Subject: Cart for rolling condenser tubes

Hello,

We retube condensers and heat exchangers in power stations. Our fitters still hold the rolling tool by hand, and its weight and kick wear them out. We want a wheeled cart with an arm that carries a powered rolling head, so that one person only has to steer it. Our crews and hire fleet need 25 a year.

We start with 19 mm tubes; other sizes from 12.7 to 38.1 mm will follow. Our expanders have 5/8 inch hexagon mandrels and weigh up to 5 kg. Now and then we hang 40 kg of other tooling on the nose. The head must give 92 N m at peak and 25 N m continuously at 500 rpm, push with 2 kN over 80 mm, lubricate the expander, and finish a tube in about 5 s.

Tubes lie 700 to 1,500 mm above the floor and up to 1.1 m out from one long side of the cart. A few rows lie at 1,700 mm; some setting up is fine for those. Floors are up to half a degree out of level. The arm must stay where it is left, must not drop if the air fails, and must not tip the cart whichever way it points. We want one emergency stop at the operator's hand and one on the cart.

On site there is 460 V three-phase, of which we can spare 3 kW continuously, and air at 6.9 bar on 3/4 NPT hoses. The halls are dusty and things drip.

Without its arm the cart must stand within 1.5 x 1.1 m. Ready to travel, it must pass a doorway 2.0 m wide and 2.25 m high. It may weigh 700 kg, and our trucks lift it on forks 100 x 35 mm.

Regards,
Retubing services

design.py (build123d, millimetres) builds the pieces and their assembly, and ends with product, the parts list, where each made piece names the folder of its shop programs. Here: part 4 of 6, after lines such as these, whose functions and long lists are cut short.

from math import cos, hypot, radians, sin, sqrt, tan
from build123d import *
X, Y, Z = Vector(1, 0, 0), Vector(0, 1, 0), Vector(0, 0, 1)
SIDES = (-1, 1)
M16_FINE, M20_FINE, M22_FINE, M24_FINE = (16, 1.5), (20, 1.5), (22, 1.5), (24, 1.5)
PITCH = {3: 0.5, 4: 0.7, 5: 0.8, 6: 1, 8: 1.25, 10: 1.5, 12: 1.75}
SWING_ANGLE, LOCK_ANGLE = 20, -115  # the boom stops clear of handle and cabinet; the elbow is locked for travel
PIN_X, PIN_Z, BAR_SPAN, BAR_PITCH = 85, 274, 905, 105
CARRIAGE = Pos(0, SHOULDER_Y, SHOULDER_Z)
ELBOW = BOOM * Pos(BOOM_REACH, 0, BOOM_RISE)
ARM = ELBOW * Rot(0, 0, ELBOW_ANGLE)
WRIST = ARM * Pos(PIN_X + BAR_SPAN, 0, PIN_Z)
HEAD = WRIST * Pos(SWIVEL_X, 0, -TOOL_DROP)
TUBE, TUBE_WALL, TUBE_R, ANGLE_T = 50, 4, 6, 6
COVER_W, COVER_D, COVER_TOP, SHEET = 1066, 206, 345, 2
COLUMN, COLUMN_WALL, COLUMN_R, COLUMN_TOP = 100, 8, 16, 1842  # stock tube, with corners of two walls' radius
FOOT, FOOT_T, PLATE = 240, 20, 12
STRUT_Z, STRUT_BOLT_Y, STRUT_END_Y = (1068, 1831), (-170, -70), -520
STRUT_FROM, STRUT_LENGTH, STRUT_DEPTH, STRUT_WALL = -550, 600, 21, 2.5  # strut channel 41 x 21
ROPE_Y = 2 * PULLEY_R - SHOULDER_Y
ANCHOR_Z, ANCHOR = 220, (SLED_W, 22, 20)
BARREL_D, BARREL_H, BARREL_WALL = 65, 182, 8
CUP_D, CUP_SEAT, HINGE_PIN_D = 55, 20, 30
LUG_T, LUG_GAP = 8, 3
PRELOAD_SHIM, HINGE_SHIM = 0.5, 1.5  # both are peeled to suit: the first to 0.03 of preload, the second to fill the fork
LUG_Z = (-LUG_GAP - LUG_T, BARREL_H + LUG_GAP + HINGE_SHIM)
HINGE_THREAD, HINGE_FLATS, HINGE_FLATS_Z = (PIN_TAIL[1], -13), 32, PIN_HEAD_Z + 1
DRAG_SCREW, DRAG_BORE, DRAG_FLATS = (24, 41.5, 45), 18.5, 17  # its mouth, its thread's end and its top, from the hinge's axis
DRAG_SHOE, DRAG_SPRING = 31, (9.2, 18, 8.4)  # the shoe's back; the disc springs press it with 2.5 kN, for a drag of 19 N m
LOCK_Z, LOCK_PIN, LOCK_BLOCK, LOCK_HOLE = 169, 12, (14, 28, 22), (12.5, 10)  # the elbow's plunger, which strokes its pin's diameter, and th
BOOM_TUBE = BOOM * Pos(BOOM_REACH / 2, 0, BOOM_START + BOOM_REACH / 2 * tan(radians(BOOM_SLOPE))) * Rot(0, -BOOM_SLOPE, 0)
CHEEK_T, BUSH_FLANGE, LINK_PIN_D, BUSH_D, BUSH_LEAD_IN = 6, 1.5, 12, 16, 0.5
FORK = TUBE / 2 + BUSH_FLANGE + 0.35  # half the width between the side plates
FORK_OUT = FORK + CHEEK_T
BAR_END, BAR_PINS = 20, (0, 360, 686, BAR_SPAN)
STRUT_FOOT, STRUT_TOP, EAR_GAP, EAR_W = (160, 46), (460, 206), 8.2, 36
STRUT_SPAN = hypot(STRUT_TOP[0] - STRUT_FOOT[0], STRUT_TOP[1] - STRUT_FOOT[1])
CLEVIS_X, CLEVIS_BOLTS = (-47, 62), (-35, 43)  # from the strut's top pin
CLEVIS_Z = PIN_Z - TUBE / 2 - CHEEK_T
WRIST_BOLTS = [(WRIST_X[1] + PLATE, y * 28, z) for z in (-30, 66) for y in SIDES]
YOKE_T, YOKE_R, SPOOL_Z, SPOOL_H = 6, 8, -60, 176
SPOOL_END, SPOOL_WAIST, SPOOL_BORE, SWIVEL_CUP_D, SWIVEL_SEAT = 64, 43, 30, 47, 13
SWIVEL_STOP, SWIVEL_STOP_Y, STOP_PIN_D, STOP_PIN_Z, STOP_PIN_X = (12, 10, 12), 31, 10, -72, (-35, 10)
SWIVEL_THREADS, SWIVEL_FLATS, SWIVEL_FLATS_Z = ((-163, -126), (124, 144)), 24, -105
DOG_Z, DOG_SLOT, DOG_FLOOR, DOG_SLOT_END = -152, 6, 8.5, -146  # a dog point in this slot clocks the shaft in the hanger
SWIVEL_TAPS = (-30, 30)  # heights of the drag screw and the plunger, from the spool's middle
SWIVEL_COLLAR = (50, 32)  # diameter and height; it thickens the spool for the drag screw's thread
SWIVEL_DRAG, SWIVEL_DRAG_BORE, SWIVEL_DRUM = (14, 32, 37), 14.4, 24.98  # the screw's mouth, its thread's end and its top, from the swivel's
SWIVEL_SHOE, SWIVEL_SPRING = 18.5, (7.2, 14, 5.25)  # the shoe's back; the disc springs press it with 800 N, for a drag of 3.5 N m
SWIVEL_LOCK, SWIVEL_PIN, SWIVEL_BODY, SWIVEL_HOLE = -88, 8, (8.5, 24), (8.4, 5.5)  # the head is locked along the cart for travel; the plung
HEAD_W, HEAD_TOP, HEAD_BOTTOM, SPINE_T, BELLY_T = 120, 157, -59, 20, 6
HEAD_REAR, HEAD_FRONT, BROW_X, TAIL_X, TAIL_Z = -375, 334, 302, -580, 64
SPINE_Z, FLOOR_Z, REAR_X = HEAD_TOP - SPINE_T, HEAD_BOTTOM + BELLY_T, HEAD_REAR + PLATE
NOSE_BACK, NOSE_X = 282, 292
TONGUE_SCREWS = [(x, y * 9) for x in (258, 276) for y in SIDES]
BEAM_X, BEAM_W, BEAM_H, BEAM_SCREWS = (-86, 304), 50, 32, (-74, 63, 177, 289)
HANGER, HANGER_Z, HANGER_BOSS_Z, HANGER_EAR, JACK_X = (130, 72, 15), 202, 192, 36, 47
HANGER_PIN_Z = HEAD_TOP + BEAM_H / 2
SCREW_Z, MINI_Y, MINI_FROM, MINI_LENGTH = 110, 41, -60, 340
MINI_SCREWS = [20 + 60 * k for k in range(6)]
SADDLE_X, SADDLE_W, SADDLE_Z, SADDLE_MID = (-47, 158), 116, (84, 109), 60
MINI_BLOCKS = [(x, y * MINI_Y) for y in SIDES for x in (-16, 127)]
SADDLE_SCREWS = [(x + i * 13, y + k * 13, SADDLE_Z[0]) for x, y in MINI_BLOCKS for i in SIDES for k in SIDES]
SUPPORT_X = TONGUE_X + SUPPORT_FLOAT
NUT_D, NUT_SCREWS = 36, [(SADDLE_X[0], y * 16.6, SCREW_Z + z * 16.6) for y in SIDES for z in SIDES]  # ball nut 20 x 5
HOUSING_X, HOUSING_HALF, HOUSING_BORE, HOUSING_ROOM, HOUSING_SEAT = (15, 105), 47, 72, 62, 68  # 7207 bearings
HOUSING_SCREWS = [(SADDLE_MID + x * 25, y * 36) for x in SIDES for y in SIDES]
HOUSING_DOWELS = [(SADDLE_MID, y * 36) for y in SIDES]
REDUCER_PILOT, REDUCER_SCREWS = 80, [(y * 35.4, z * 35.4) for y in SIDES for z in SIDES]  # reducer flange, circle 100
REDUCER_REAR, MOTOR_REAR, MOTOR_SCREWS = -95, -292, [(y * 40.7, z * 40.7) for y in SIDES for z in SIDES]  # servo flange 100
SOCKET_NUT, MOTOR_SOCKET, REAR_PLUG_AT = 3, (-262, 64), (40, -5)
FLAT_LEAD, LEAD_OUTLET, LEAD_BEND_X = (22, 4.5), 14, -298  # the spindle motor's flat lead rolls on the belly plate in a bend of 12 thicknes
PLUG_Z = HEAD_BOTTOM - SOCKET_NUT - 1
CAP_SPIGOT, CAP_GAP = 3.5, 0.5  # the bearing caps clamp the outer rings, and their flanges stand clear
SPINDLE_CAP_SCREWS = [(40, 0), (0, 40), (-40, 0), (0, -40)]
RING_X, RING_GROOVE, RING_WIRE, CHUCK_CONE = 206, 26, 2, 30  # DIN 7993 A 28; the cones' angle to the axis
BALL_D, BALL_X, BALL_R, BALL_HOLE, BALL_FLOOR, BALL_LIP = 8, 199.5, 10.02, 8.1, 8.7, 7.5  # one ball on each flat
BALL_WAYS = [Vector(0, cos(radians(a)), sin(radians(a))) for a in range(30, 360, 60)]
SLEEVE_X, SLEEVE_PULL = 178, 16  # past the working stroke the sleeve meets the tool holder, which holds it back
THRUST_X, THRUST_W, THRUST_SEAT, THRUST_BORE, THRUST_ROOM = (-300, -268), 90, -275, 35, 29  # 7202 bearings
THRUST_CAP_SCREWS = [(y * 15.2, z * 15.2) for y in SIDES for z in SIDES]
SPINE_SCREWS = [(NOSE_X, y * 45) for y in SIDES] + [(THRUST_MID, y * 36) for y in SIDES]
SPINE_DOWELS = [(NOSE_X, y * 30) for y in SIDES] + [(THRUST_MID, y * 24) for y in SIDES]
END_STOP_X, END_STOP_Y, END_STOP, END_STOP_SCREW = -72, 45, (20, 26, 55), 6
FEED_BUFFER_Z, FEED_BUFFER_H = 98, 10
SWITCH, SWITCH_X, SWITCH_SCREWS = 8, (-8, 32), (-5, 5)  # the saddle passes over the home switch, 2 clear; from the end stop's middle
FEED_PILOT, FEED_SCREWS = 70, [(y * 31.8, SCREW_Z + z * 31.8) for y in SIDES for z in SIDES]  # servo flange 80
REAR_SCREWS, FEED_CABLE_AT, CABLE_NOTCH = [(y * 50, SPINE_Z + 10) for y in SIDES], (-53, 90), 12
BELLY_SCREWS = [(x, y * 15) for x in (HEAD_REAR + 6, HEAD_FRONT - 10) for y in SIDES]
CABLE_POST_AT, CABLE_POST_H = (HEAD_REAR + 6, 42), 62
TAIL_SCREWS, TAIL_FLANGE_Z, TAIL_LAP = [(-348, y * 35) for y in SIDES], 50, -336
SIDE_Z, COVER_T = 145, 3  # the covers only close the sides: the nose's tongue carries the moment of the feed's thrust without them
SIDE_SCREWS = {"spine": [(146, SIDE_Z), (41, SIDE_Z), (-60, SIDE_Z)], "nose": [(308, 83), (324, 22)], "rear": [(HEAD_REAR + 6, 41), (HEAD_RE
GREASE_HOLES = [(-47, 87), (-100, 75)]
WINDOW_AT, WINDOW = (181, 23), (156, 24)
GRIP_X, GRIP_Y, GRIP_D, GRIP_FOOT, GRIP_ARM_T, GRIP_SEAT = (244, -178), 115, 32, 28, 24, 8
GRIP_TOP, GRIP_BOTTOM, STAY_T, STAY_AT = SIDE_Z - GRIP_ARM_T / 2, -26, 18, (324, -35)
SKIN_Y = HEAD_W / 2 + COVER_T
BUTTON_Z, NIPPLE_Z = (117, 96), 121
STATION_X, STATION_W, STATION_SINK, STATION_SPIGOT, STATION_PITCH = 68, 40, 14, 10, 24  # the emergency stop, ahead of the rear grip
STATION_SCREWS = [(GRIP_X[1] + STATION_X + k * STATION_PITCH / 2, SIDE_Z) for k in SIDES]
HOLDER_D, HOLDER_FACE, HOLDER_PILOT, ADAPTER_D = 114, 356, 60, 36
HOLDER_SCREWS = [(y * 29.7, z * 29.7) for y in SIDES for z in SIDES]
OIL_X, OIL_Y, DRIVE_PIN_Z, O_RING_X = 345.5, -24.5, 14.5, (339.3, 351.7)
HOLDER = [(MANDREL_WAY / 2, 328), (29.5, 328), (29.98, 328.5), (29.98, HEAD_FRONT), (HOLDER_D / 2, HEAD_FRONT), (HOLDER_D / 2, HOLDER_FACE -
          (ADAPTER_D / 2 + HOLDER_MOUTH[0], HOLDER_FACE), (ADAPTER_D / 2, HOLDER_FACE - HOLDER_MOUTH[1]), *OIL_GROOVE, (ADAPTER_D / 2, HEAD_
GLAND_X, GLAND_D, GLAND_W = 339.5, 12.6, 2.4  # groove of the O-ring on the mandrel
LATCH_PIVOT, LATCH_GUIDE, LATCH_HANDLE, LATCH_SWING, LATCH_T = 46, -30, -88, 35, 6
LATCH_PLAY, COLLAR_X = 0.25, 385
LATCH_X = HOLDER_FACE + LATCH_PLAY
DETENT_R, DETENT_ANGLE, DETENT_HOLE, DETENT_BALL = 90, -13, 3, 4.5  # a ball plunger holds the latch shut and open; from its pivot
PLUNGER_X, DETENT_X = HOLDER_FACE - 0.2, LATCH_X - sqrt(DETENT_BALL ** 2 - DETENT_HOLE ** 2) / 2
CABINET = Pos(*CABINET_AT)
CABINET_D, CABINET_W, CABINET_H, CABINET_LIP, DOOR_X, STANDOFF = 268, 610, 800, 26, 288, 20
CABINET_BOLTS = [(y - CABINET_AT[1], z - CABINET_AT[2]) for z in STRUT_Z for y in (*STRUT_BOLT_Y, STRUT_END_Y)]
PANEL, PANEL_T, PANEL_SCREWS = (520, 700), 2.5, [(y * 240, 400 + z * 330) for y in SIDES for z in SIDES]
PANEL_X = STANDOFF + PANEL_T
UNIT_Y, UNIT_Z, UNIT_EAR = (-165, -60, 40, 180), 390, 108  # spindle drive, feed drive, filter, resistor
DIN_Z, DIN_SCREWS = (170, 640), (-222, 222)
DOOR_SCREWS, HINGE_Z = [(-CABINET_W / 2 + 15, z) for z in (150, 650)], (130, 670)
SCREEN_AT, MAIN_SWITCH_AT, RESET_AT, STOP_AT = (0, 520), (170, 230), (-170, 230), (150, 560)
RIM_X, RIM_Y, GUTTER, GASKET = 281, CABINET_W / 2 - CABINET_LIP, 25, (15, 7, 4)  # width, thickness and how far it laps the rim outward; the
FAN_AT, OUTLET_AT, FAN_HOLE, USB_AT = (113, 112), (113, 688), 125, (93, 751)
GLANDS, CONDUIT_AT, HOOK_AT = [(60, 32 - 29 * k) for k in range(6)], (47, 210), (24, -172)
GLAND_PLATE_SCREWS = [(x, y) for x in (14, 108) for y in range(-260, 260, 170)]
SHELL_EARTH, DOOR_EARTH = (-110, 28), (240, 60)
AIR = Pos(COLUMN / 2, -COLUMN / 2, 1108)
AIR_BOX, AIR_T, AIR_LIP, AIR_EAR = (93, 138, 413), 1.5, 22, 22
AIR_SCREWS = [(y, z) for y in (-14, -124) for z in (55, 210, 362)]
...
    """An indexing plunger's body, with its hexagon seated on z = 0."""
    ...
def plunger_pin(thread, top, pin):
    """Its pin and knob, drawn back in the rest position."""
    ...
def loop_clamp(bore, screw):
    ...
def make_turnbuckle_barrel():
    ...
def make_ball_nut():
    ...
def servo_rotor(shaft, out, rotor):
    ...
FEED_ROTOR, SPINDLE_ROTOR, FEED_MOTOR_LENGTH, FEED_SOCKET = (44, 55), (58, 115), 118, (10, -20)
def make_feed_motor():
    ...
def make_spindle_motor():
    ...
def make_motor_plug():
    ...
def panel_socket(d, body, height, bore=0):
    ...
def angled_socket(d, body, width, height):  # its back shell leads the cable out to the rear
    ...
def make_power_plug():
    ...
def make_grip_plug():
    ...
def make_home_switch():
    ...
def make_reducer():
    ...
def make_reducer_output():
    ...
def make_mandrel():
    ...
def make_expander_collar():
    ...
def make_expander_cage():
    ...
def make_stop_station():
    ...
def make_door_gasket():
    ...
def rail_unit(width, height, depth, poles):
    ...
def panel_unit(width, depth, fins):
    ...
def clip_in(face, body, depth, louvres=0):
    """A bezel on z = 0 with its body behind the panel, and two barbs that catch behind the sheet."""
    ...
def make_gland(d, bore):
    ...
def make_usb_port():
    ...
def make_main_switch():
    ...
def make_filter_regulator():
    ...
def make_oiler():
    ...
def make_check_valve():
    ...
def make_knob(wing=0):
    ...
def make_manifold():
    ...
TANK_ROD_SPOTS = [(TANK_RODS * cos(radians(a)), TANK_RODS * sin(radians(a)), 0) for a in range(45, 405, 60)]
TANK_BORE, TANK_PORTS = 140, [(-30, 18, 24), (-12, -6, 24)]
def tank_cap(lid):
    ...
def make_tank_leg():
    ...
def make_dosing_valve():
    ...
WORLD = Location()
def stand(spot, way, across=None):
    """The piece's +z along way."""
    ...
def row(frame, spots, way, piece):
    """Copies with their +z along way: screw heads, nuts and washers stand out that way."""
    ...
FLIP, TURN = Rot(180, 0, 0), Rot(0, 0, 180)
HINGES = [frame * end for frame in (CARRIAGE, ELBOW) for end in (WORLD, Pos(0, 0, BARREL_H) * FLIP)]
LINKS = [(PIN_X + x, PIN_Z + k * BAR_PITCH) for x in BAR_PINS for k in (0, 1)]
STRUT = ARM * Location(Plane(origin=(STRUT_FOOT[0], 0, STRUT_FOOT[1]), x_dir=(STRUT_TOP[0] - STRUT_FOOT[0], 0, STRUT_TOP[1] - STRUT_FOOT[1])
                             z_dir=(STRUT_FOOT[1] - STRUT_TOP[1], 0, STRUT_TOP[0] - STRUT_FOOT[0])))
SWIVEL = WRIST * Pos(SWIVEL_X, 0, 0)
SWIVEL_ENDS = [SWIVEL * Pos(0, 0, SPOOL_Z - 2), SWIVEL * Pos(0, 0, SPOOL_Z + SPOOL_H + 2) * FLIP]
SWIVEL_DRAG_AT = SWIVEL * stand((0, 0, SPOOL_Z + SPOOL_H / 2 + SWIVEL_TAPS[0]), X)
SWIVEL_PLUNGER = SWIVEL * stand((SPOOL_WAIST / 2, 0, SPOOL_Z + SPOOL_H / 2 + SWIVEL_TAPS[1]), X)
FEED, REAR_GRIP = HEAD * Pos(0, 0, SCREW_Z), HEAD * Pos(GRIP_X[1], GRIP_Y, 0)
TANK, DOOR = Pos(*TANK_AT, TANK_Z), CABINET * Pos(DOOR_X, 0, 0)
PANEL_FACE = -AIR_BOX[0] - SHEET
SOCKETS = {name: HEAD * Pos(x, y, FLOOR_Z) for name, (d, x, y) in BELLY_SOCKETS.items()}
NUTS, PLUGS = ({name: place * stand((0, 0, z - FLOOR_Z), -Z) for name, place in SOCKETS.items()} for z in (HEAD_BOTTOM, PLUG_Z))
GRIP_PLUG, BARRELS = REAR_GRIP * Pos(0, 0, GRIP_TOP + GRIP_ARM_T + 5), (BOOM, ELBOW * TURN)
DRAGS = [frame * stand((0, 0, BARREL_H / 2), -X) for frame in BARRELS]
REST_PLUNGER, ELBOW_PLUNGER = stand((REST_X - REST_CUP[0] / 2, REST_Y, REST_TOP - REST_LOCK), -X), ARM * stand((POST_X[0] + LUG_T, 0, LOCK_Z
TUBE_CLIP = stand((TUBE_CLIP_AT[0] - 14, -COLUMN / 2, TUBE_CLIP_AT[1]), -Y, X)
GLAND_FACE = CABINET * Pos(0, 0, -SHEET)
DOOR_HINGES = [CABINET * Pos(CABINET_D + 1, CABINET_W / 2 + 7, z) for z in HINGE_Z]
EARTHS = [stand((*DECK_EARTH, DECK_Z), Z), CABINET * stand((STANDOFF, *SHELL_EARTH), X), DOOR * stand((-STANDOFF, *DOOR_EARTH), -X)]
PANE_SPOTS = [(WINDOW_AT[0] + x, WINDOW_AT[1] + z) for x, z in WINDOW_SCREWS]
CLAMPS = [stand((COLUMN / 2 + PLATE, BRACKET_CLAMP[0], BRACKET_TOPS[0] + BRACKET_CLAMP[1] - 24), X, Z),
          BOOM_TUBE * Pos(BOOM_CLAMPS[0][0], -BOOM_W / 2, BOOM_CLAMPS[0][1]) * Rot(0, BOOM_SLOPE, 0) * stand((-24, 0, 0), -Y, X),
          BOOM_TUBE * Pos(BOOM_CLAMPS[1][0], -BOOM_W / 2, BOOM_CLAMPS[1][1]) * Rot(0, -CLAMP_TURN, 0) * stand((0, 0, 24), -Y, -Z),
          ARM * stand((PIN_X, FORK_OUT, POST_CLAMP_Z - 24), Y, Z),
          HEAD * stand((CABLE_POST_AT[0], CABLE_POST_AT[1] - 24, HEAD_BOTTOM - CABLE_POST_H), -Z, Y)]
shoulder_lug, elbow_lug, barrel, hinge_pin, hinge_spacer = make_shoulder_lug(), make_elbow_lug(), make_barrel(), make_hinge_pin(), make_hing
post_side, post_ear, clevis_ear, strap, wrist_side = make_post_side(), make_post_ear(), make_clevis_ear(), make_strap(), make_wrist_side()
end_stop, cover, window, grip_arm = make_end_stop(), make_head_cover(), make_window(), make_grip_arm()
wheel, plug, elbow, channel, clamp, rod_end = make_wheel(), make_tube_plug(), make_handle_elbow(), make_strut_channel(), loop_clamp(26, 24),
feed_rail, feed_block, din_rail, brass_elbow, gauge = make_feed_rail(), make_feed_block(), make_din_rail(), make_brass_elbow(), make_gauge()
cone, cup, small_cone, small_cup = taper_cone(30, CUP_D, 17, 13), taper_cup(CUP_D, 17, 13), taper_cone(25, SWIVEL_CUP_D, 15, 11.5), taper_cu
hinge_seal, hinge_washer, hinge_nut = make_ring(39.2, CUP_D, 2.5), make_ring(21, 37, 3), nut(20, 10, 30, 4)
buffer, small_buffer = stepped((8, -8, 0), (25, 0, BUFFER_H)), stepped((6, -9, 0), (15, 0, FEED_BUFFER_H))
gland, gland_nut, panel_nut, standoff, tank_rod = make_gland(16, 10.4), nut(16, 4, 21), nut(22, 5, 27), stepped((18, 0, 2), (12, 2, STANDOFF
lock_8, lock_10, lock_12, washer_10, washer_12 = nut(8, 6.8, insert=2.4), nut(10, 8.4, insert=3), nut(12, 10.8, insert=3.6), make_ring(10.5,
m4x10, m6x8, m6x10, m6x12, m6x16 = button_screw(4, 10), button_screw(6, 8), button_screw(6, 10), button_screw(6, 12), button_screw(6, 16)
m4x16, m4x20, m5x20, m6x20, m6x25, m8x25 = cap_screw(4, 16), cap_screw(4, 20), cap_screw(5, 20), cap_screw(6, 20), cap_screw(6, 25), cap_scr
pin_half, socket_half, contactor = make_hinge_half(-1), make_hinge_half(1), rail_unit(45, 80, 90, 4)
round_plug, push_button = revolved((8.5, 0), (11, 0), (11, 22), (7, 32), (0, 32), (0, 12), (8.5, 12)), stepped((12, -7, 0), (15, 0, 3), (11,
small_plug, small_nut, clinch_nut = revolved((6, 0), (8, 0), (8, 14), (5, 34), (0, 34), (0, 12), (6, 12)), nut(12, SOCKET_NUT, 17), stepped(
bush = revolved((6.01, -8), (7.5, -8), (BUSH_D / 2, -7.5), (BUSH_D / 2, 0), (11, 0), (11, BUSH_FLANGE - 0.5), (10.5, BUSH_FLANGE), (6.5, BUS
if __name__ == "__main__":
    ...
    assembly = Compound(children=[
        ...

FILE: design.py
        CARRIAGE * Pos(0, ROPE_Y, ANCHOR_Z + ANCHOR[2]) * stepped((8, -34, 0), (13, 0, 6), (10, 6, 40)),  # Rope terminal-1
        CARRIAGE * stand((0, ROPE_Y, ANCHOR_Z), -Z) * lock_8,  # Rope nut-1
        BOOM_TUBE * make_boom(),  # Boom-1
        *[frame * barrel for frame in BARRELS],  # Barrel
        *[frame * make_hinge_sleeve() for frame in (CARRIAGE, ARM)],  # Hinge sleeve
        *[frame * Pos(0, 0, BARREL_H - CUP_SEAT - PRELOAD_SHIM) * make_ring(HINGE_PIN_D + 0.1, 38, PRELOAD_SHIM) for frame in (CARRIAGE, ARM)],  # Preload shim
        *[place * make_drag_screw() for place in DRAGS],  # Drag screw
        *[place * Pos(0, 0, DRAG_SHOE) * make_ring(*DRAG_SPRING) for place in DRAGS],  # Drag spring
        *[place * make_drag_shoe() for place in DRAGS],  # Drag shoe
        *[place * Pos(0, 0, BARREL_D / 2) * nut(M24_FINE[0], 5, 30) for place in DRAGS],  # Drag nut
        ELBOW * Rot(0, 0, LOCK_ANGLE) * Pos(0, 0, LOCK_Z) * make_lock_block(),  # Lock block-1
        *[end * Pos(0, 0, LUG_GAP) * cup for end in HINGES],  # Hinge bearing cup
        *[end * Pos(0, 0, LUG_GAP) * cone for end in HINGES],  # Hinge bearing cone
        *[end * hinge_seal for end in HINGES],  # Hinge seal
        *[end * Pos(0, 0, -LUG_GAP) * hinge_spacer for end in HINGES],  # Hinge spacer
        *[frame * Pos(0, 0, BARREL_H + LUG_GAP) * make_ring(HINGE_PIN_D + 0.1, 42, HINGE_SHIM) for frame in (CARRIAGE, ARM)],  # Hinge shim
        *[frame * hinge_pin for frame in (CARRIAGE, ARM)],  # Hinge pin
        *[frame * stand((0, 0, LUG_Z[0]), -Z) * hinge_washer for frame in (CARRIAGE, ARM)],  # Hinge washer
        *[frame * stand((0, 0, LUG_Z[0] - 3), -Z) * hinge_nut for frame in (CARRIAGE, ARM)],  # Hinge nut

        ARM * make_post_web(),  # Post web-1
        ELBOW_PLUNGER * plunger_body(M20_FINE[0], LUG_T, 27, 48, LOCK_PIN),  # Elbow plunger-1
        ELBOW_PLUNGER * plunger_pin(LUG_T, 48, LOCK_PIN),  # Elbow plunger pin-1
        *[ARM * Pos(0, side * (FORK + CHEEK_T / 2), 0) * post_side for side in SIDES],  # Post side
        *[ARM * Pos(0, 0, z) * elbow_lug for z in LUG_Z],  # Elbow lug
        *[ARM * Pos(STRUT_FOOT[0], side * (EAR_GAP + CHEEK_T / 2), STRUT_FOOT[1]) * post_ear for side in SIDES],  # Post ear
        ARM * Pos(PIN_X, 0, PIN_Z) * make_lower_bar(),  # Lower bar-1
        *row(ARM, [(STRUT_TOP[0] + x, 0, PIN_Z - TUBE / 2) for x in CLEVIS_BOLTS], Z, make_clevis_sleeve()),  # Clevis sleeve
        ARM * Pos(PIN_X, 0, PIN_Z + BAR_PITCH) * make_upper_bar(),  # Upper bar-1
        *row(ARM, [(x, -TUBE / 2, z) for x, z in LINKS], -Y, bush),  # Link bush
        *row(ARM, [(x, TUBE / 2, z) for x, z in LINKS], Y, bush),  # Link bush
        *[ARM * Pos(PIN_X + x, side * (FORK + CHEEK_T / 2), PIN_Z) * strap for x in BAR_PINS[1:3] for side in SIDES],  # Strap
        *row(ARM, [(x, 0, z) for x, z in LINKS], Y, make_link_pin()),  # Link pin
        *row(ARM, [(x, -FORK_OUT, z) for x, z in LINKS], -Y, make_ring(6.4, 18, 1.6)),  # Link washer
        *row(ARM, [(x, -FORK_OUT - 1.6, z) for x, z in LINKS], -Y, m6x12),  # Link screw, thread lock
        ARM * Pos(STRUT_TOP[0], 0, CLEVIS_Z) * make_clevis_plate(),  # Clevis plate-1
        *[ARM * Pos(STRUT_TOP[0], side * (EAR_GAP + CHEEK_T / 2), STRUT_TOP[1]) * Rot(0, 90, 0) * clevis_ear for side in SIDES],  # Clevis ear
        *row(ARM, [(STRUT_TOP[0] + x, 0, CLEVIS_Z) for x in CLEVIS_BOLTS], -Z, hex_bolt(8, 70)),  # Clevis bolt
        *row(ARM, [(STRUT_TOP[0] + x, 0, PIN_Z + TUBE / 2) for x in CLEVIS_BOLTS], Z, lock_8),  # Clevis nut
        STRUT * rod_end,  # Left-hand rod end-1
        STRUT * make_turnbuckle_barrel(),  # Turnbuckle barrel-1
        STRUT * Pos(STRUT_SPAN, 0, 0) * TURN * rod_end,  # Right-hand rod end-1
        *row(ARM, [(x, 0, z) for x, z in (STRUT_FOOT, STRUT_TOP)], Y, make_clevis_pin()),  # Clevis pin
        *row(ARM, [(x, -15.6, z) for x, z in (STRUT_FOOT, STRUT_TOP)], Y, e_clip()),  # Clevis clip

        *[WRIST * Pos(0, side * (FORK + CHEEK_T / 2), 0) * wrist_side for side in SIDES],  # Wrist side
        WRIST * make_wrist_web(),  # Wrist web-1
        WRIST * make_swivel_yoke(),  # Swivel yoke-1
        *row(WRIST, [(x + YOKE_T, y, z) for x, y, z in WRIST_BOLTS], X, cap_screw(8, 16)),  # Yoke screw, thread lock
        SWIVEL * Pos(0, 0, SPOOL_Z + SPOOL_H / 2) * make_swivel_spool(),  # Swivel spool-1
        *[end * small_cup for end in SWIVEL_ENDS],  # Swivel bearing cup
        *[end * small_cone for end in SWIVEL_ENDS],  # Swivel bearing cone
        SWIVEL * make_swivel_shaft(),  # Swivel shaft-1
        SWIVEL * Pos(0, 0, SPOOL_Z + SPOOL_H + 2) * make_swivel_cap(),  # Swivel cap-1
        SWIVEL * Pos(0, 0, SPOOL_Z + SPOOL_H + 10) * hinge_nut,  # Hinge nut-3
        SWIVEL * Pos(0, 0, SPOOL_Z - 5.5) * make_ring(29.4, SWIVEL_CUP_D + 1, 3),  # Swivel seal-1
        SWIVEL * stand((STOP_PIN_X[0], 0, STOP_PIN_Z), X) * dowel(STOP_PIN_D, STOP_PIN_X[1] - STOP_PIN_X[0]),  # Swivel stop pin-1
        *row(SWIVEL, [(STOP_PIN_D / 2, side * SWIVEL_STOP_Y, SPOOL_Z - YOKE_T) for side in SIDES], Z, make_swivel_stop()),  # Swivel stop
        SWIVEL_DRAG_AT * make_swivel_drag_screw(),  # Swivel drag screw-1
        SWIVEL_DRAG_AT * Pos(0, 0, SWIVEL_SHOE) * make_ring(*SWIVEL_SPRING),  # Swivel drag spring-1
        SWIVEL_DRAG_AT * make_swivel_drag_shoe(),  # Swivel drag shoe-1
        SWIVEL_DRAG_AT * Pos(0, 0, SWIVEL_COLLAR[0] / 2) * nut(M20_FINE[0], 5, 27),  # Swivel drag nut-1
        SWIVEL_PLUNGER * plunger_body(M16_FINE[0], SWIVEL_BODY[0], 22, SWIVEL_BODY[1], SWIVEL_PIN),  # Swivel plunger-1
        SWIVEL_PLUNGER * plunger_pin(*SWIVEL_BODY, SWIVEL_PIN),  # Swivel plunger pin-1
        HEAD * make_hanger(),  # Hanger-1
        SWIVEL * stand((0, -DOG_FLOOR - 25.3, DOG_Z), -Y) * make_dog_screw(),  # Dog screw-1
        HEAD * Pos(0, 0, HANGER_Z + HANGER[2]) * nut(M22_FINE[0], 11, 34),  # Jam nut-1
        HEAD * stand((0, HANGER[1] / 2, HANGER_PIN_Z), Y) * washer_12,  # Hanger washer-1
        HEAD * stand((0, HANGER[1] / 2 + 2.5, HANGER_PIN_Z), Y) * cap_screw(12, 90),  # Hanger bolt-1
        HEAD * stand((0, -HANGER[1] / 2, HANGER_PIN_Z), -Y) * lock_12,  # Hanger nut-1
        *row(HEAD, [(side * JACK_X, 0, HEAD_TOP + BEAM_H + 50) for side in SIDES], Z, hex_bolt(8, 50)),  # Jack screw
        *row(HEAD, [(side * JACK_X, 0, HANGER_Z + HANGER[2]) for side in SIDES], Z, nut(8, 6.8)),  # Jack nut

        HEAD * Pos(0, 0, HEAD_TOP) * make_hanger_beam(),  # Hanger beam-1
        *row(HEAD, [(x, 0, HEAD_TOP + BEAM_H) for x in BEAM_SCREWS], Z, cap_screw(8, 50)),  # Beam screw
        HEAD * make_spine(),  # Spine-1
        HEAD * make_nose(),  # Nose-1
        HEAD * make_thrust_block(),  # Thrust block-1
        *row(HEAD, [(x, y, HEAD_TOP - 9) for x, y in SPINE_SCREWS], Z, m8x25),  # Spine screw
        *row(HEAD, [(x, y, HEAD_TOP - 9) for x, y in TONGUE_SCREWS], Z, m8x25),  # Tongue screw
        *row(HEAD, [(x, y, SPINE_Z - 12) for x, y in SPINE_DOWELS], Z, dowel(6, 30)),  # Spine dowel
        HEAD * make_rear_plate(),  # Rear plate-1
        *row(HEAD, [(HEAD_REAR, y, z) for y, z in REAR_SCREWS], -X, m6x25),  # Rear plate screw
        HEAD * stand((HEAD_REAR, *REAR_PLUG_AT), -X) * revolved((0, -8), (8, -8), (8, 0), (11, 0), (11, 2), (9, 4), (0, 4)),  # Rear plug-1
        HEAD * Pos(0, 0, HEAD_BOTTOM) * make_belly_plate(),  # Belly plate-1

        *row(HEAD, [(x, y, HEAD_BOTTOM) for x, y in BELLY_SCREWS], -Z, m6x16),  # Belly screw
        SOCKETS["power"] * angled_socket(23, 26, FLAT_LEAD[0] + 2, 8),  # Power socket-1
        SOCKETS["feed"] * angled_socket(17, 20, 14, 15),  # Feed socket-1
        SOCKETS["signal"] * panel_socket(12, 16, 12),  # Signal socket-1
        SOCKETS["lubricant"] * panel_socket(12, 16, 12, 2.5),  # Lubricant coupling-1
        NUTS["power"] * nut(23, SOCKET_NUT, 26),  # Power socket nut-1
        NUTS["feed"] * nut(17, SOCKET_NUT, 21),  # Feed socket nut-1
        *[NUTS[name] * small_nut for name in ("signal", "lubricant")],  # Socket nut
        HEAD * Pos(*CABLE_POST_AT, HEAD_BOTTOM) * make_cable_post(),  # Cable post-1
        *[HEAD * Pos(MINI_FROM, side * MINI_Y, SPINE_Z) * feed_rail for side in SIDES],  # Feed rail
        *row(HEAD, [(MINI_FROM + x, side * MINI_Y, SPINE_Z - 10) for side in SIDES for x in MINI_SCREWS], -Z, m4x20),  # Feed rail screw
        *[HEAD * Pos(x, y, SPINE_Z) * feed_block for x, y in MINI_BLOCKS],  # Feed block
        *[HEAD * Pos(END_STOP_X, side * END_STOP_Y, SPINE_Z) * end_stop for side in SIDES],  # End stop
        *row(HEAD, [(x, y, HEAD_TOP - 9) for x, y in END_STOP_SCREWS], Z, m5x20),  # End stop screw
        *row(HEAD, [(END_STOP_X + END_STOP[0] / 2, side * END_STOP_Y, FEED_BUFFER_Z) for side in SIDES], X, small_buffer),  # Feed buffer
        *row(HEAD, [(NOSE_BACK, side * END_STOP_Y, FEED_BUFFER_Z) for side in SIDES], -X, small_buffer),  # Feed buffer
        HEAD * Pos(END_STOP_X, -END_STOP_Y, SPINE_Z - END_STOP[2]) * make_home_switch(),  # Home switch-1
        *row(HEAD, [(END_STOP_X + x, -END_STOP_Y, SPINE_Z - END_STOP[2] - SWITCH) for x in SWITCH_SCREWS], -Z, cap_screw(3, 16)),  # Home switch screw
        HEAD * make_saddle(),  # Saddle-1
        *row(HEAD, SADDLE_SCREWS, -Z, cap_screw(4, 30)),  # Saddle screw
        HEAD * make_spindle_housing(),  # Spindle housing-1
        *row(HEAD, [(x, y, SADDLE_Z[1] - 9) for x, y in HOUSING_SCREWS], Z, cap_screw(8, 30)),  # Housing screw
        *row(HEAD, [(x, y, SADDLE_Z[0] - 12) for x, y in HOUSING_DOWELS], Z, dowel(6, 30)),  # Housing dowel
        FEED * stepped((12, -335, -313), (15, -313, THRUST_SEAT), (20, THRUST_SEAT, SUPPORT_X - 4), (16, SUPPORT_X - 4, SUPPORT_X), (12, SUPPORT_X, SUPPORT_X + 9), axis=Axis.X),  # Ball screw-1
        FEED * Pos(SADDLE_X[0], 0, 0) * make_ball_nut(),  # Ball nut-1
        *row(HEAD, [(x - 10, y, z) for x, y, z in NUT_SCREWS], -X, m6x20),  # Ball nut screw
        *row(FEED, [(THRUST_SEAT - k * 11, 0, 0) for k in (1, 2)], X, bearing_inner(15, THRUST_BORE, 11)),  # Thrust bearing inner
        *row(FEED, [(THRUST_SEAT - k * 11, 0, 0) for k in (1, 2)], X, bearing_outer(15, THRUST_BORE, 11)),  # Thrust bearing outer
        FEED * stand((THRUST_SEAT - 22, 0, 0), -X) * make_ring(15, 25, 10),  # Ball screw lock nut-1
        FEED * Pos(THRUST_X[0] - CAP_GAP, 0, 0) * make_thrust_cap(),  # Thrust cap-1
        *row(FEED, [(THRUST_X[0] - CAP_GAP - 6, y, z) for y, z in THRUST_CAP_SCREWS], -X, m4x16),  # Thrust cap screw
        FEED * stand((SUPPORT_X, 0, 0), X) * make_ring(12, 17.1, 8),  # Support bearing inner-1
        FEED * stand((SUPPORT_X, 0, 0), X) * make_ring(17.7, 28, 8),  # Support bearing outer-1
        FEED * revolved((9.5, -361), (20, -361), (20, -346), (17, -346), (17, -332), (20, -332), (20, -317), (6, -317), (6, -337), (9.5, -337), axis=Axis.X),  # Feed coupling-1
        FEED * Pos(HEAD_REAR, 0, 0) * make_feed_motor(),  # Feed motor stator-1
        FEED * Pos(HEAD_REAR, 0, 0) * servo_rotor(19, 35, FEED_ROTOR),  # Feed motor rotor-1
        *row(HEAD, [(HEAD_REAR - 10, y, z) for y, z in FEED_SCREWS], -X, m5x20),  # Feed motor screw
        FEED * stand((HEAD_REAR - FEED_MOTOR_LENGTH, *FEED_SOCKET), -X) * round_plug,  # Servo plug-1
        PLUGS["feed"] * round_plug,  # Servo plug-2
        PLUGS["signal"] * small_plug,  # Signal plug-1
        PLUGS["lubricant"] * small_plug,  # Lubricant plug-1
        SOCKETS["power"] * Pos(0, 0, PLUG_Z - FLOOR_Z) * make_power_plug(),  # Power plug-1
        HEAD * make_reducer(),  # Reducer case-1
        HEAD * make_reducer_output(),  # Reducer output-1
        HEAD * revolved((11, -88), (30.97, -88), (30.97, -78), (17, -78), (17, -50), (7, -50), (7, -29.03), (0, -29.03), (0, -54), (11, -54), axis=Axis.X),  # Reducer input-1
        *row(HEAD, [(HOUSING_X[1] - 30, y, z) for y, z in REDUCER_SCREWS], X, cap_screw(6, 70)),  # Reducer screw
        HEAD * Pos(REDUCER_REAR, 0, 0) * make_spindle_motor(),  # Spindle motor stator-1
        HEAD * Pos(REDUCER_REAR, 0, 0) * servo_rotor(22, 40, SPINDLE_ROTOR),  # Spindle motor rotor-1
        *row(HEAD, [(REDUCER_REAR - 12, y, z) for y, z in MOTOR_SCREWS], -X, m8x25),  # Spindle motor screw
        HEAD * Pos(MOTOR_SOCKET[0], 0, MOTOR_SOCKET[1]) * make_motor_plug(),  # Motor plug-1
        HEAD * make_spindle(),  # Spindle-1
        *row(HEAD, [(HOUSING_SEAT + k * 17, 0, 0) for k in (1, 0)], X, bearing_inner(35, HOUSING_BORE, 17)),  # Spindle bearing inner
        *row(HEAD, [(HOUSING_SEAT + k * 17, 0, 0) for k in (1, 0)], X, bearing_outer(35, HOUSING_BORE, 17)),  # Spindle bearing outer
        HEAD * stand((HOUSING_SEAT, 0, 0), -X) * make_ring(35, 52, 10),  # Spindle lock nut-1
        HEAD * Pos(HOUSING_X[1] + CAP_GAP, 0, 0) * make_spindle_cap(),  # Spindle cap-1
        HEAD * stand((HOUSING_X[1] + CAP_GAP, 0, 0), X) * make_ring(42, 55, 7),  # Spindle seal-1
        *row(HEAD, [(HOUSING_X[1] + CAP_GAP + 8, y, z) for y, z in SPINDLE_CAP_SCREWS], X, m4x16),  # Spindle cap screw
        HEAD * stand((SLEEVE_X - SLEEVE_PULL, 0, 0), X) * make_chuck_spring(),  # Chuck spring-1
        *[HEAD * Pos(X * BALL_X + way * BALL_R) * Sphere(BALL_D / 2) for way in BALL_WAYS],  # Chuck ball
        HEAD * Pos(SLEEVE_X, 0, 0) * make_chuck_sleeve(),  # Chuck sleeve-1
        HEAD * stand((RING_X, 0, 0), X) * Torus((RING_GROOVE + RING_WIRE) / 2, RING_WIRE / 2, major_angle=340),  # Chuck ring-1
        HEAD * make_tool_holder(),  # Tool holder-1
        *row(HEAD, [(HOLDER_FACE - 11, y, z) for y, z in HOLDER_SCREWS], X, m8x25),  # Holder screw
        HEAD * stand((HOLDER[0][1] + 0.5, 0, DRIVE_PIN_Z), X) * dowel(4, 8),  # Drive pin-1
        HEAD * stand((HOLDER[0][1], OIL_Y, 0), -X) * stepped((5, -4, 0), (9, 0, 16), bore=2.5),  # Lubricant fitting-1
        HEAD * stand((OIL_X, -HOLDER_D / 2 + 0.5, 0), -Y) * set_screw(5, 6),  # Passage plug, thread seal-1
        HEAD * stand((PLUNGER_X, *DETENT_AT), X) * revolved((0, -16), (4, -16), (4, 0), (DETENT_BALL / 2 + 0.03, 0), (DETENT_BALL / 2 + 0.03, -4.5), (0, -4.5)),  # Latch plunger-1
        HEAD * Pos(DETENT_X, *DETENT_AT) * Sphere(DETENT_BALL / 2),  # Latch plunger ball-1
        HEAD * Pos(LATCH_X, 0, 0) * make_latch(),  # Latch-1
        HEAD * stand((LATCH_X, 0, LATCH_HANDLE), X) * make_latch_handle(),  # Latch handle-1
        HEAD * stand((LATCH_X + LATCH_T, 0, LATCH_HANDLE), X) * m6x16,  # Latch handle screw, thread lock-1
        *row(HEAD, [(HOLDER_FACE, 0, z) for z in (LATCH_PIVOT, LATCH_GUIDE)], X, stepped((8, -10, 0), (9.96, 0, LATCH_T + 2 * LATCH_PLAY), (16, LATCH_T + 2 * LATCH_PLAY, 11))),  # Latch shoulder screw
        HEAD * make_cage_adapter(),  # Cage adapter-1
        *row(HEAD, [(x, 0, 0) for x in O_RING_X], X, Torus(17.25, 1)),  # Adapter O-ring
        HEAD * stand((GLAND_X, 0, 0), X) * Torus(5.4, 0.9),  # Mandrel O-ring-1
        HEAD * make_expander_collar(),  # Expander collar-1
        HEAD * make_expander_cage(),  # Expander cage-1
        HEAD * make_mandrel(),  # Expander mandrel-1
        *[HEAD * Pos(0, side * (SKIN_Y - COVER_T / 2), 0) * cover for side in SIDES],  # Head cover
        *[HEAD * Pos(WINDOW_AT[0], side * (HEAD_W / 2 - 1.5), WINDOW_AT[1]) * window for side in SIDES],  # Window
        *[copy for side in SIDES for copy in row(HEAD, [(x, side * SKIN_Y, z) for x, z in PANE_SPOTS], Y * side, button_screw(4, 12))],  # Window screw
        *[copy for side in SIDES for copy in row(HEAD, [(x, side * (HEAD_W / 2 - 3), z) for x, z in PANE_SPOTS], Y * -side, nut(4, 3.2, insert=1.8))],  # Window nut
        *[copy for side in SIDES for copy in row(HEAD, [(x, side * SKIN_Y, z) for x, z in (*SIDE_SCREWS["spine"], *SIDE_SCREWS["rear"])], Y * side, m4x10)],  # Cover screw
        *row(HEAD, [(x, -SKIN_Y, z) for x, z in (*SIDE_SCREWS["nose"], *GRIP_SCREWS, STAY_AT, *STATION_SCREWS)], -Y, m6x12),  # Skin screw
        *row(HEAD, [(x, SKIN_Y, z) for x, z in SIDE_SCREWS["nose"]], Y, m6x12),  # Skin screw
        *[copy for side in SIDES for copy in row(HEAD, [(x, side * SKIN_Y, z) for x, z in GREASE_HOLES], Y * side, stepped((8.8, -COVER_T - 1.4, -COVER_T), (8, -COVER_T, 0), (10.5, 0, 1.2)))],  # Grease hole plug
        HEAD * make_tail_roof(),  # Tail roof-1
        HEAD * make_tail_floor(),  # Tail floor-1
        *row(HEAD, [(x, y, HEAD_TOP + SHEET) for x, y in TAIL_SCREWS], Z, m4x10),  # Tail screw
        *row(HEAD, [(HEAD_REAR - SHEET, y, TAIL_FLANGE_Z) for x, y in TAIL_SCREWS], -X, m4x10),  # Tail screw
        *[HEAD * Pos(x, SKIN_Y, SIDE_Z) * grip_arm for x in GRIP_X],  # Grip arm
        HEAD * Pos(STAY_AT[0], SKIN_Y, STAY_AT[1]) * make_grip_stay(),  # Grip stay-1
        *row(HEAD, [(x, SKIN_Y + GRIP_SEAT, z) for x, z in (*GRIP_SCREWS, STAY_AT)], Y, m6x20),  # Grip screw
        HEAD * Pos(GRIP_X[0], GRIP_Y, 0) * make_front_grip(),  # Front grip-1
        HEAD * stand((GRIP_X[0], GRIP_Y, STAY_AT[1]), -Z) * m8x25,  # Stay screw-1
        REAR_GRIP * make_rear_grip(),  # Rear grip-1
        *row(HEAD, [(x, GRIP_Y + GRIP_D / 2, SIDE_Z) for x in GRIP_X], Y, set_screw(5, 6)),  # Grip set screw
        REAR_GRIP * revolved((0, GRIP_BOTTOM - 3), (12, GRIP_BOTTOM - 3), (16.5, GRIP_BOTTOM + 2), (16.5, 77), (13.6, 77), (13.6, GRIP_BOTTOM), (0, GRIP_BOTTOM)),  # Grip sleeve-1
        REAR_GRIP * stand((-14, 0, BUTTON_Z[0]), -X) * push_button,  # Abort button-1
        REAR_GRIP * stand((-14, 0, BUTTON_Z[1]), -X) * push_button,  # Start button-1
        REAR_GRIP * Pos(0, 0, NIPPLE_Z) * make_stop_station(),  # Emergency stop box-1
        REAR_GRIP * Pos(STATION_X, 0, NIPPLE_Z + 36) * revolved((0, 0), (12, 0), (12, 9), (15, 10), (15, 20), (12, 23), (0, 23)),  # Emergency stop button-1
        HEAD * Pos(GRIP_X[1] + STATION_X, SKIN_Y, SIDE_Z) * make_station_spacer(),  # Station spacer-1
        *row(HEAD, [(x, GRIP_Y + STATION_W / 2 - STATION_SINK, z) for x, z in STATION_SCREWS], Y, cap_screw(6, 70)),  # Station screw
        GRIP_PLUG * stepped((12, -13, -5), (17, -5, -1), (12, -1, 9)),  # Grip socket-1
        GRIP_PLUG * make_grip_plug(),  # Grip plug-1
        *[place * clamp for place in CLAMPS],  # Loop clamp
        *[place * Pos(24, 0, 3) * m6x10 for place in CLAMPS],  # Loop clamp screw

        CABINET * make_cabinet_shell(),  # Cabinet shell-1
        CABINET * make_cabinet_floor(),  # Cabinet floor-1
        CABINET * Pos(0, 0, CABINET_H - SHEET) * make_cabinet_roof(),  # Cabinet roof-1
        *[CABINET * end * Pos(0, 0, SHEET) * make_cabinet_gutter() for end in (WORLD, Pos(0, 0, CABINET_H) * FLIP)],  # Cabinet gutter
        *[CABINET * Pos(0, y, 0) * make_cabinet_rim() for y in (-RIM_Y, RIM_Y - SHEET)],  # Cabinet rim
        GLAND_FACE * make_gland_plate(),  # Gland plate-1
        *row(CABINET, [(x, y, SHEET) for x, y in GLAND_PLATE_SCREWS], Z, clinch_nut),  # Floor clinch nut
        *row(GLAND_FACE, [(x, y, 0) for x, y in GLAND_PLATE_SCREWS], -Z, m4x10),  # Gland plate screw
        *[Pos(COLUMN / 2 + PLATE, STRUT_FROM, z) * channel for z in STRUT_Z],  # Strut channel
        *row(WORLD, [(COLUMN / 2, y, z) for z in STRUT_Z for y in STRUT_BOLT_Y], -X, hex_bolt(10, 50)),  # Cabinet bolt
        *row(WORLD, [(COLUMN / 2 + PLATE, STRUT_END_Y, z) for z in STRUT_Z], -X, hex_bolt(10, 40)),  # Strut bolt
        *row(CABINET, [(0, y, z) for y, z in CABINET_BOLTS], -X, make_strut_spacer()),  # Strut spacer
        *row(CABINET, [(SHEET, y, z) for y, z in CABINET_BOLTS], X, washer_10),  # Cabinet washer
        *row(CABINET, [(SHEET + 2, y, z) for y, z in CABINET_BOLTS], X, lock_10),  # Cabinet nut
        *row(CABINET, [(SHEET, y, z) for y, z in PANEL_SCREWS] + [(CABINET_D, y, z) for y, z in DOOR_SCREWS] + [(SHEET, *SHELL_EARTH)], X, standoff),  # Weld stud
        DOOR * stand((-SHEET, *DOOR_EARTH), -X) * standoff,  # Weld stud-8
        *[place * make_ring(6.4, 11, 1.5) for place in EARTHS],  # Earth lug
        *[place * Pos(0, 0, 1.5) * m6x10 for place in EARTHS],  # Earth screw
        CABINET * Pos(STANDOFF, 0, 0) * make_mounting_plate(),  # Mounting plate-1
        *row(CABINET, [(PANEL_X, y, z) for y, z in PANEL_SCREWS], X, m6x12),  # Mounting plate screw
        CABINET * Pos(PANEL_X, UNIT_Y[0], UNIT_Z) * panel_unit(100, 190, 7),  # Spindle servo drive-1
        CABINET * Pos(PANEL_X, UNIT_Y[1], UNIT_Z) * panel_unit(60, 170, 4),  # Feed servo drive-1
        CABINET * Pos(PANEL_X, UNIT_Y[2], UNIT_Z) * panel_unit(60, 75, 0),  # Line filter-1
        CABINET * Pos(PANEL_X, UNIT_Y[3], UNIT_Z) * panel_unit(60, 32, 0),  # Braking resistor-1
        *[CABINET * Pos(PANEL_X, 0, z) * din_rail for z in DIN_Z],  # DIN rail
        *row(CABINET, [(PANEL_X + (3 if k < 8 else 1), y, z) for k, (y, z) in enumerate(UNIT_SCREWS)], X, button_screw(5, 8)),  # Unit screw
        CABINET * Pos(PANEL_X, -130, DIN_Z[1]) * rail_unit(150, 100, 85, 12),  # PLC-1
        CABINET * Pos(PANEL_X, 0, DIN_Z[1]) * rail_unit(60, 125, 120, 4),  # Power supply-1
        CABINET * Pos(PANEL_X, 70, DIN_Z[1]) * rail_unit(23, 100, 115, 3),  # Safety relay-1
        CABINET * Pos(PANEL_X, -110, DIN_Z[0]) * rail_unit(160, 60, 52, 16),  # Terminal strip-1
        *[CABINET * Pos(PANEL_X, y, DIN_Z[0]) * contactor for y in (20, 75)],  # Contactor
        CABINET * Pos(PANEL_X, 160, DIN_Z[0]) * rail_unit(90, 85, 76, 5),  # Circuit breaker-1
        CABINET * stand((FAN_AT[0], -CABINET_W / 2, FAN_AT[1]), -Y) * clip_in((156, 150), (FAN_HOLE - 0.6,) * 2, 55, 10),  # Filter fan-1
        CABINET * stand((OUTLET_AT[0], CABINET_W / 2, OUTLET_AT[1]), Y) * clip_in((156, 150), (FAN_HOLE - 0.6,) * 2, 18, 10),  # Outlet filter-1
        CABINET * stand((USB_AT[0], -CABINET_W / 2, USB_AT[1]), -Y) * make_usb_port(),  # USB port-1
        CABINET * stand((STOP_AT[0], CABINET_W / 2, STOP_AT[1]), Y) * stepped((22, -45, 0), (30, 0, 12), (18, 12, 22), (40, 22, 36)),  # Cabinet emergency stop-1
        *[CABINET * stand((x, side * (CABINET_W / 2 - SHEET), z), Y * -side) * panel_nut for side, (x, z) in zip(SIDES, (USB_AT, STOP_AT))],  # Panel nut
        *row(GLAND_FACE, [(x, y, 0) for x, y in GLANDS[:5]], -Z, gland),  # Cabinet gland
        GLAND_FACE * stand((*GLANDS[5], 0), -Z) * make_gland(20, 13.4),  # Motor gland-1
        GLAND_FACE * Pos(*GLANDS[5], SHEET) * nut(20, 4, 24),  # Motor gland nut-1
        *row(GLAND_FACE, [(x, y, SHEET) for x, y in GLANDS[:5]], Z, gland_nut),  # Gland nut
        GLAND_FACE * stand((*CONDUIT_AT, 0), -Z) * make_gland(32, 22.2),  # Conduit gland-1
        GLAND_FACE * Pos(*CONDUIT_AT, SHEET) * nut(32, 5, 36),  # Conduit nut-1
        CABINET * Pos(*HOOK_AT, 0) * make_cord_hook(),  # Cord hook-1
        *[CABINET * stand((*HOOK_AT, z), way) * nut(8, 6.8) for z, way in ((-SHEET, -Z), (SHEET, Z))],  # Hook nut
        DOOR * make_cabinet_door(),  # Cabinet door-1
        DOOR * make_door_gasket(),  # Door gasket-1
        *[place * pin_half for place in DOOR_HINGES],  # Door hinge pin half
        *[place * socket_half for place in DOOR_HINGES],  # Door hinge socket half
        *row(DOOR, [(0, y, z) for y, z in DOOR_SCREWS], X, m6x12),  # Door screw
        DOOR * stand((0, *SCREEN_AT), X) * clip_in((270, 210), (239.4, 179.4), 42),  # Touch screen-1
        DOOR * stand((0, *MAIN_SWITCH_AT), X) * make_main_switch(),  # Main switch-1
        DOOR * stand((-SHEET, *MAIN_SWITCH_AT), -X) * panel_nut,  # Panel nut-3
        DOOR * stand((0, *RESET_AT), X) * stepped((22, -45, 0), (30, 0, 8), (22, 8, 11)),  # Reset button-1
        DOOR * stand((-SHEET, *RESET_AT), -X) * panel_nut,  # Reset nut-1

        AIR * make_air_box(),  # Air box-1
        *row(AIR, [(x, -AIR_T, z) for x, z in AIR_FIXINGS], -Y, m6x8),  # Air box screw
        *row(AIR, [(AIR_T - AIR_BOX[0], y, z) for y, z in AIR_SCREWS], X, clinch_nut),  # Clinch nut
        AIR * Pos(-AIR_BOX[0], 0, 0) * make_air_panel(),  # Air panel-1
        *row(AIR, [(PANEL_FACE, y, z) for y, z in AIR_SCREWS], -X, m4x10),  # Air panel screw
        AIR * stand((PANEL_FACE, *BALANCE_AT), -X) * stepped((REGULATOR_D, -82, -2), (22, -2, 14), (10, 14, 46), (6, 46, 55)),  # Balance regulator-1
        AIR * stand((PANEL_FACE - 46, *BALANCE_AT), -X) * make_knob(),  # Balance knob-1
        AIR * stand((PANEL_FACE, *SELECTOR_AT), -X) * stepped((38, -48, -2), (22, -2, 8), (10, 8, 16), (6, 16, 25)),  # Air shut-off valve-1
        AIR * stand((PANEL_FACE - 16, *SELECTOR_AT), -X) * make_knob(wing=22),  # Shut-off knob-1
        *row(AIR, [(PANEL_FACE, *spot) for spot in (BALANCE_AT, SELECTOR_AT)], -X, panel_nut),  # Panel nut
        AIR * Pos(*CHECK_AT, 0) * make_check_valve(),  # Check valve-1
        AIR * Pos(*CHECK_AT, AIR_T) * gland_nut,  # Gland nut-6
        AIR * Pos(*OUTLET_PORTS[0], AIR_BOX[2]) * stepped((20, -10, 0), (24, 0, 8), (17, 8, 14), bore=10.2),  # Work union-1
        AIR * Pos(*OUTLET_PORTS[1], AIR_BOX[2]) * stepped((14, -10, 0), (18, 0, 8), (12, 8, 14), bore=6.2),  # Pilot union-1
        AIR * stand((*OUTLET_PORTS[0], AIR_BOX[2] - AIR_T), -Z) * nut(20, 4, 24),  # Work union nut-1
        AIR * stand((*OUTLET_PORTS[1], AIR_BOX[2] - AIR_T), -Z) * nut(14, 4, 17),  # Pilot union nut-1
        AIR * stand((CHECK_AT[0] - 14, CHECK_AT[1], -75), -X) * gauge,  # Pressure gauge-1
        Pos(*FILTER_AT) * make_filter_regulator(),  # Filter regulator-1
        *row(WORLD, [(-COLUMN / 2 - 4, y, z) for y, z in FILTER_SCREWS], -X, m6x12),  # Filter screw
        Pos(*FILTER_AT) * stand((0, 27, 0), Y, -Z) * brass_elbow,  # Brass elbow-1
        Pos(*OILER_AT) * make_oiler(),  # Air line oiler-1
        *row(WORLD, [(x, -COLUMN / 2 - 4, z) for x, z in OILER_SCREWS], -Y, m6x12),  # Oiler screw
        Pos(*OILER_AT) * stand((-28, 0, 0), -X, -Z) * brass_elbow,  # Brass elbow-2
        TUBE_CLIP * loop_clamp(6.4, 14),  # Tube clip-1
        TUBE_CLIP * Pos(14, 0, 3) * m6x10,  # Tube clip screw-1
        make_lubricant_panel(),  # Lubricant panel-1
        *row(WORLD, [(x, -COLUMN / 2 - OIL_T, z) for x, z in OIL_PANEL_SCREWS], -Y, m6x12),  # Lubricant panel screw
        Pos(MANIFOLD_AT[0], -COLUMN / 2 - OIL_T, MANIFOLD_AT[1]) * make_manifold(),  # Lubricant regulator-1
        *row(WORLD, [(x, -COLUMN / 2 - OIL_T - MANIFOLD_T, z) for x, z in MANIFOLD_SCREWS], -Y, m6x16),  # Regulator screw
        stand((MANIFOLD_SCREWS[1][0], -COLUMN / 2, MANIFOLD_AT[1]), Y) * nut(6, 5.2, insert=1.8),  # Regulator nut-1
        stand((MANIFOLD_AT[0] + GAUGE_X, -COLUMN / 2 - OIL_T - 34, MANIFOLD_AT[1] + 58), -Y) * gauge,  # Pressure gauge-2
        TANK * tank_cap(False),  # Tank bottom-1
        TANK * Pos(*FLOAT_AT, 0) * stepped((28, -6, 0), (25, 0, 20), (8, 20, 32), (22, 32, 58), (8, 58, 68)),  # Tank level switch-1
        TANK * Pos(0, 0, 16) * make_ring(TANK_BORE, TANK_BORE + 12, TANK_H),  # Tank tube-1
        TANK * Pos(0, 0, 16 + TANK_H) * tank_cap(True),  # Tank lid-1
        *row(TANK, TANK_ROD_SPOTS, Z, tank_rod),  # Tank tie rod
        *row(TANK * Pos(0, 0, 16 + TANK_H), TANK_PORTS, Z, stepped((12, -8, 0), (17, 0, 14), (14, 14, 36), bore=6)),  # Tank fitting
        *row(WORLD, [(x, y, OIL_PANEL_Z[0] + OIL_T) for x, y in TANK_LEGS], Z, make_tank_leg()),  # Tank leg
        Pos(*DOSING_AT, OIL_PANEL_Z[0] + OIL_T) * make_dosing_valve(),  # Dosing valve-1
        *row(WORLD, [(x, y, OIL_PANEL_Z[0]) for x, y in (*TANK_LEGS, *[(DOSING_AT[0], DOSING_AT[1] + side * 12) for side in SIDES])], -Z, m6x12),  # Shelf screw
    ])

    BLACK, RED, GREY, ZINC, STEEL, ALU = "#1e1e20 paint", "#e8052c paint", "#c9cbc6 paint", "zinc steel", "steel", "aluminium"
    S235, DC01, C45, CRMO, A6061, A5052 = "mild steel S235", "steel DC01", "steel C45", "alloy steel 42CrMo4", "aluminium 6061-T6", "aluminium 5052-H32"
    RUBBER, PLASTIC, OXIDE = "black rubber", "black plastic", "blackened steel"

    def made(material, finish, *names, **more):
        return {name: {"folder": name.lower().replace(" ", "_"), "material": material, "finish": finish, **more} for name in names}

    def stock(size, *names, bright=False):
        return {name: {"bought": size, **({"finish": ZINC} if bright or size.startswith("ISO7380") else {})} for name in names}

    def unit(name, sold_as, finish, material, grams, *threads):
        return {name: {"bought": sold_as, "finish": finish, "material": material, "grams": grams, **({"threads": list(threads)} if threads else {})}}

    def male(d, pitch, start, end):
        return {"male": True, "d": d, "pitch": pitch, "from": list(start) if isinstance(start, tuple) else [0, 0, start], "to": list(end) if isinstance(end, tuple) else [0, 0, end]}

    def female(*sizes):
        return {**male(*sizes), "male": False}

    def tapped(d, spots, way, depth):
        return [female(d, PITCH[d], tuple(spot), tuple(Vector(spot) + way * depth)) for spot in spots]

    REDUCER, TANK_UNIT = "planetary gearbox with clamp hub, frame 90, 5:1, 110 N m", "lubricant tank 2.8 l, 7 bar"
    SPINDLE_MOTOR = "AC servo motor 100 mm frame, 208 V, 2 kW, 6.37 N m, 19.1 N m peak, 3000 rpm, with absolute encoder, single cable, turnable angled socket"
    FEED_MOTOR = "AC servo motor 80 mm frame, 208 V, 750 W, 2.39 N m, 7.2 N m peak, 3000 rpm, with absolute encoder, single cable"
    TURNBUCKLE, EXPANDER = "self-locking turnbuckle link M12 with captive left and right rod ends, spanner hexagon and lock nut", "parallel roll tube expander for 19.05 mm tube"
    PLUNGER = "spring ball plunger M8 x 16, 18 to 31 N, with lock patch"
    REST_UNIT, LOCK_UNIT = "indexing plunger M12x1.5, 6 mm hardened pin, with spring and rest position", "indexing plunger M20x1.5, 12 mm hardened pin, with spring and rest position"
    SWIVEL_UNIT = "indexing plunger M16x1.5, 8 mm hardened pin, with spring and rest position"
    pieces = {
        **made(S235, BLACK, "Side rail", "Cross tube", "Rear angle", "Stringer", "Fork pocket", "Gusset", "Caster pad", "Deck", "Rest post", "Rest cup", "Handle socket", "Ballast sleeve", "Ballast plate", "Low ballast plate", "Deck ballast plate",
               "Handle post", "Handle bar", "Column foot", "Column", "Rail pad", "Column cap", "Pulley cheek", "Cabinet bracket", "Lower stop", "Hood", "Hood roof", "Cap post", "Shoulder lug",
               "Rope anchor", "Park stop", "Swing stop", "Post web", "Post side", "Elbow lug", "Post ear", "Strap", "Clevis plate", "Clevis ear", "Wrist side", "Wrist web",
               "Swivel yoke", "Swivel stop", "Lubricant panel"),
        **made(S235, BLACK, "Swivel spool", threads=[female(*size, (SPOOL_BORE / 2, 0, z), (outside / 2, 0, z)) for size, outside, z in zip((M20_FINE, M16_FINE), (SWIVEL_COLLAR[0], SPOOL_WAIST), SWIVEL_TAPS)]),
        **made("structural steel S355", BLACK, "Carriage plate"),
        **made(S235, RED, "Boom", "Barrel", "Lower bar", "Upper bar", "Clevis sleeve", "Lock block"),
        **made(S235, RED, "Hanger", threads=[female(*M22_FINE, HANGER_Z + HANGER[2], HANGER_BOSS_Z)]),
        **made(DC01, BLACK, "Ballast cover", "Air box", "Air panel"),
        **made(DC01, GREY, "Cabinet shell", "Cabinet floor", "Cabinet roof", "Cabinet door", "Cabinet gutter", "Cabinet rim", "Gland plate"),
        **made("galvanised steel DX51D", ZINC, "Mounting plate"),
        **made(S235, ZINC, "Cord hook", "Strut spacer"),
        **made(S235, OXIDE, "Hinge sleeve"),

        **made(C45, OXIDE, "Pulley axle", "Pulley spacer", "Hinge spacer", "Tool holder", "Latch handle"),
        **made(CRMO, OXIDE, "Latch"),
        **made(C45, ZINC, "Swivel cap", "Clevis pin"),
        **made(CRMO, ZINC, "Link pin"),
        **made(C45, OXIDE, "Drag screw", threads=[male(*M24_FINE, *DRAG_SCREW[:2])]),
        **made(C45, OXIDE, "Swivel drag screw", threads=[male(*M20_FINE, *SWIVEL_DRAG[:2])]),
        **made("phenolic laminate", "#6b4226 plastic", "Drag shoe", "Swivel drag shoe"),
        **made(CRMO, ZINC, "Hinge pin", threads=[male(*M20_FINE, *HINGE_THREAD)]),
        **made(CRMO, OXIDE, "Swivel shaft", threads=[male(*size, *span) for size, span in zip((M22_FINE, M20_FINE), SWIVEL_THREADS)]),
        **made(CRMO, STEEL, "Spindle", "Cage adapter"),
        **made("case-hardening steel 16MnCr5", STEEL, "Chuck sleeve"),
        **made("spring steel", STEEL, "Chuck spring"),
        **made(A6061, ALU, "Rope pulley", "Nose", "Thrust block", "Thrust cap", "End stop", "Saddle", "Spindle housing", "Spindle cap", "Grip stay", "Spine", "Station spacer"),
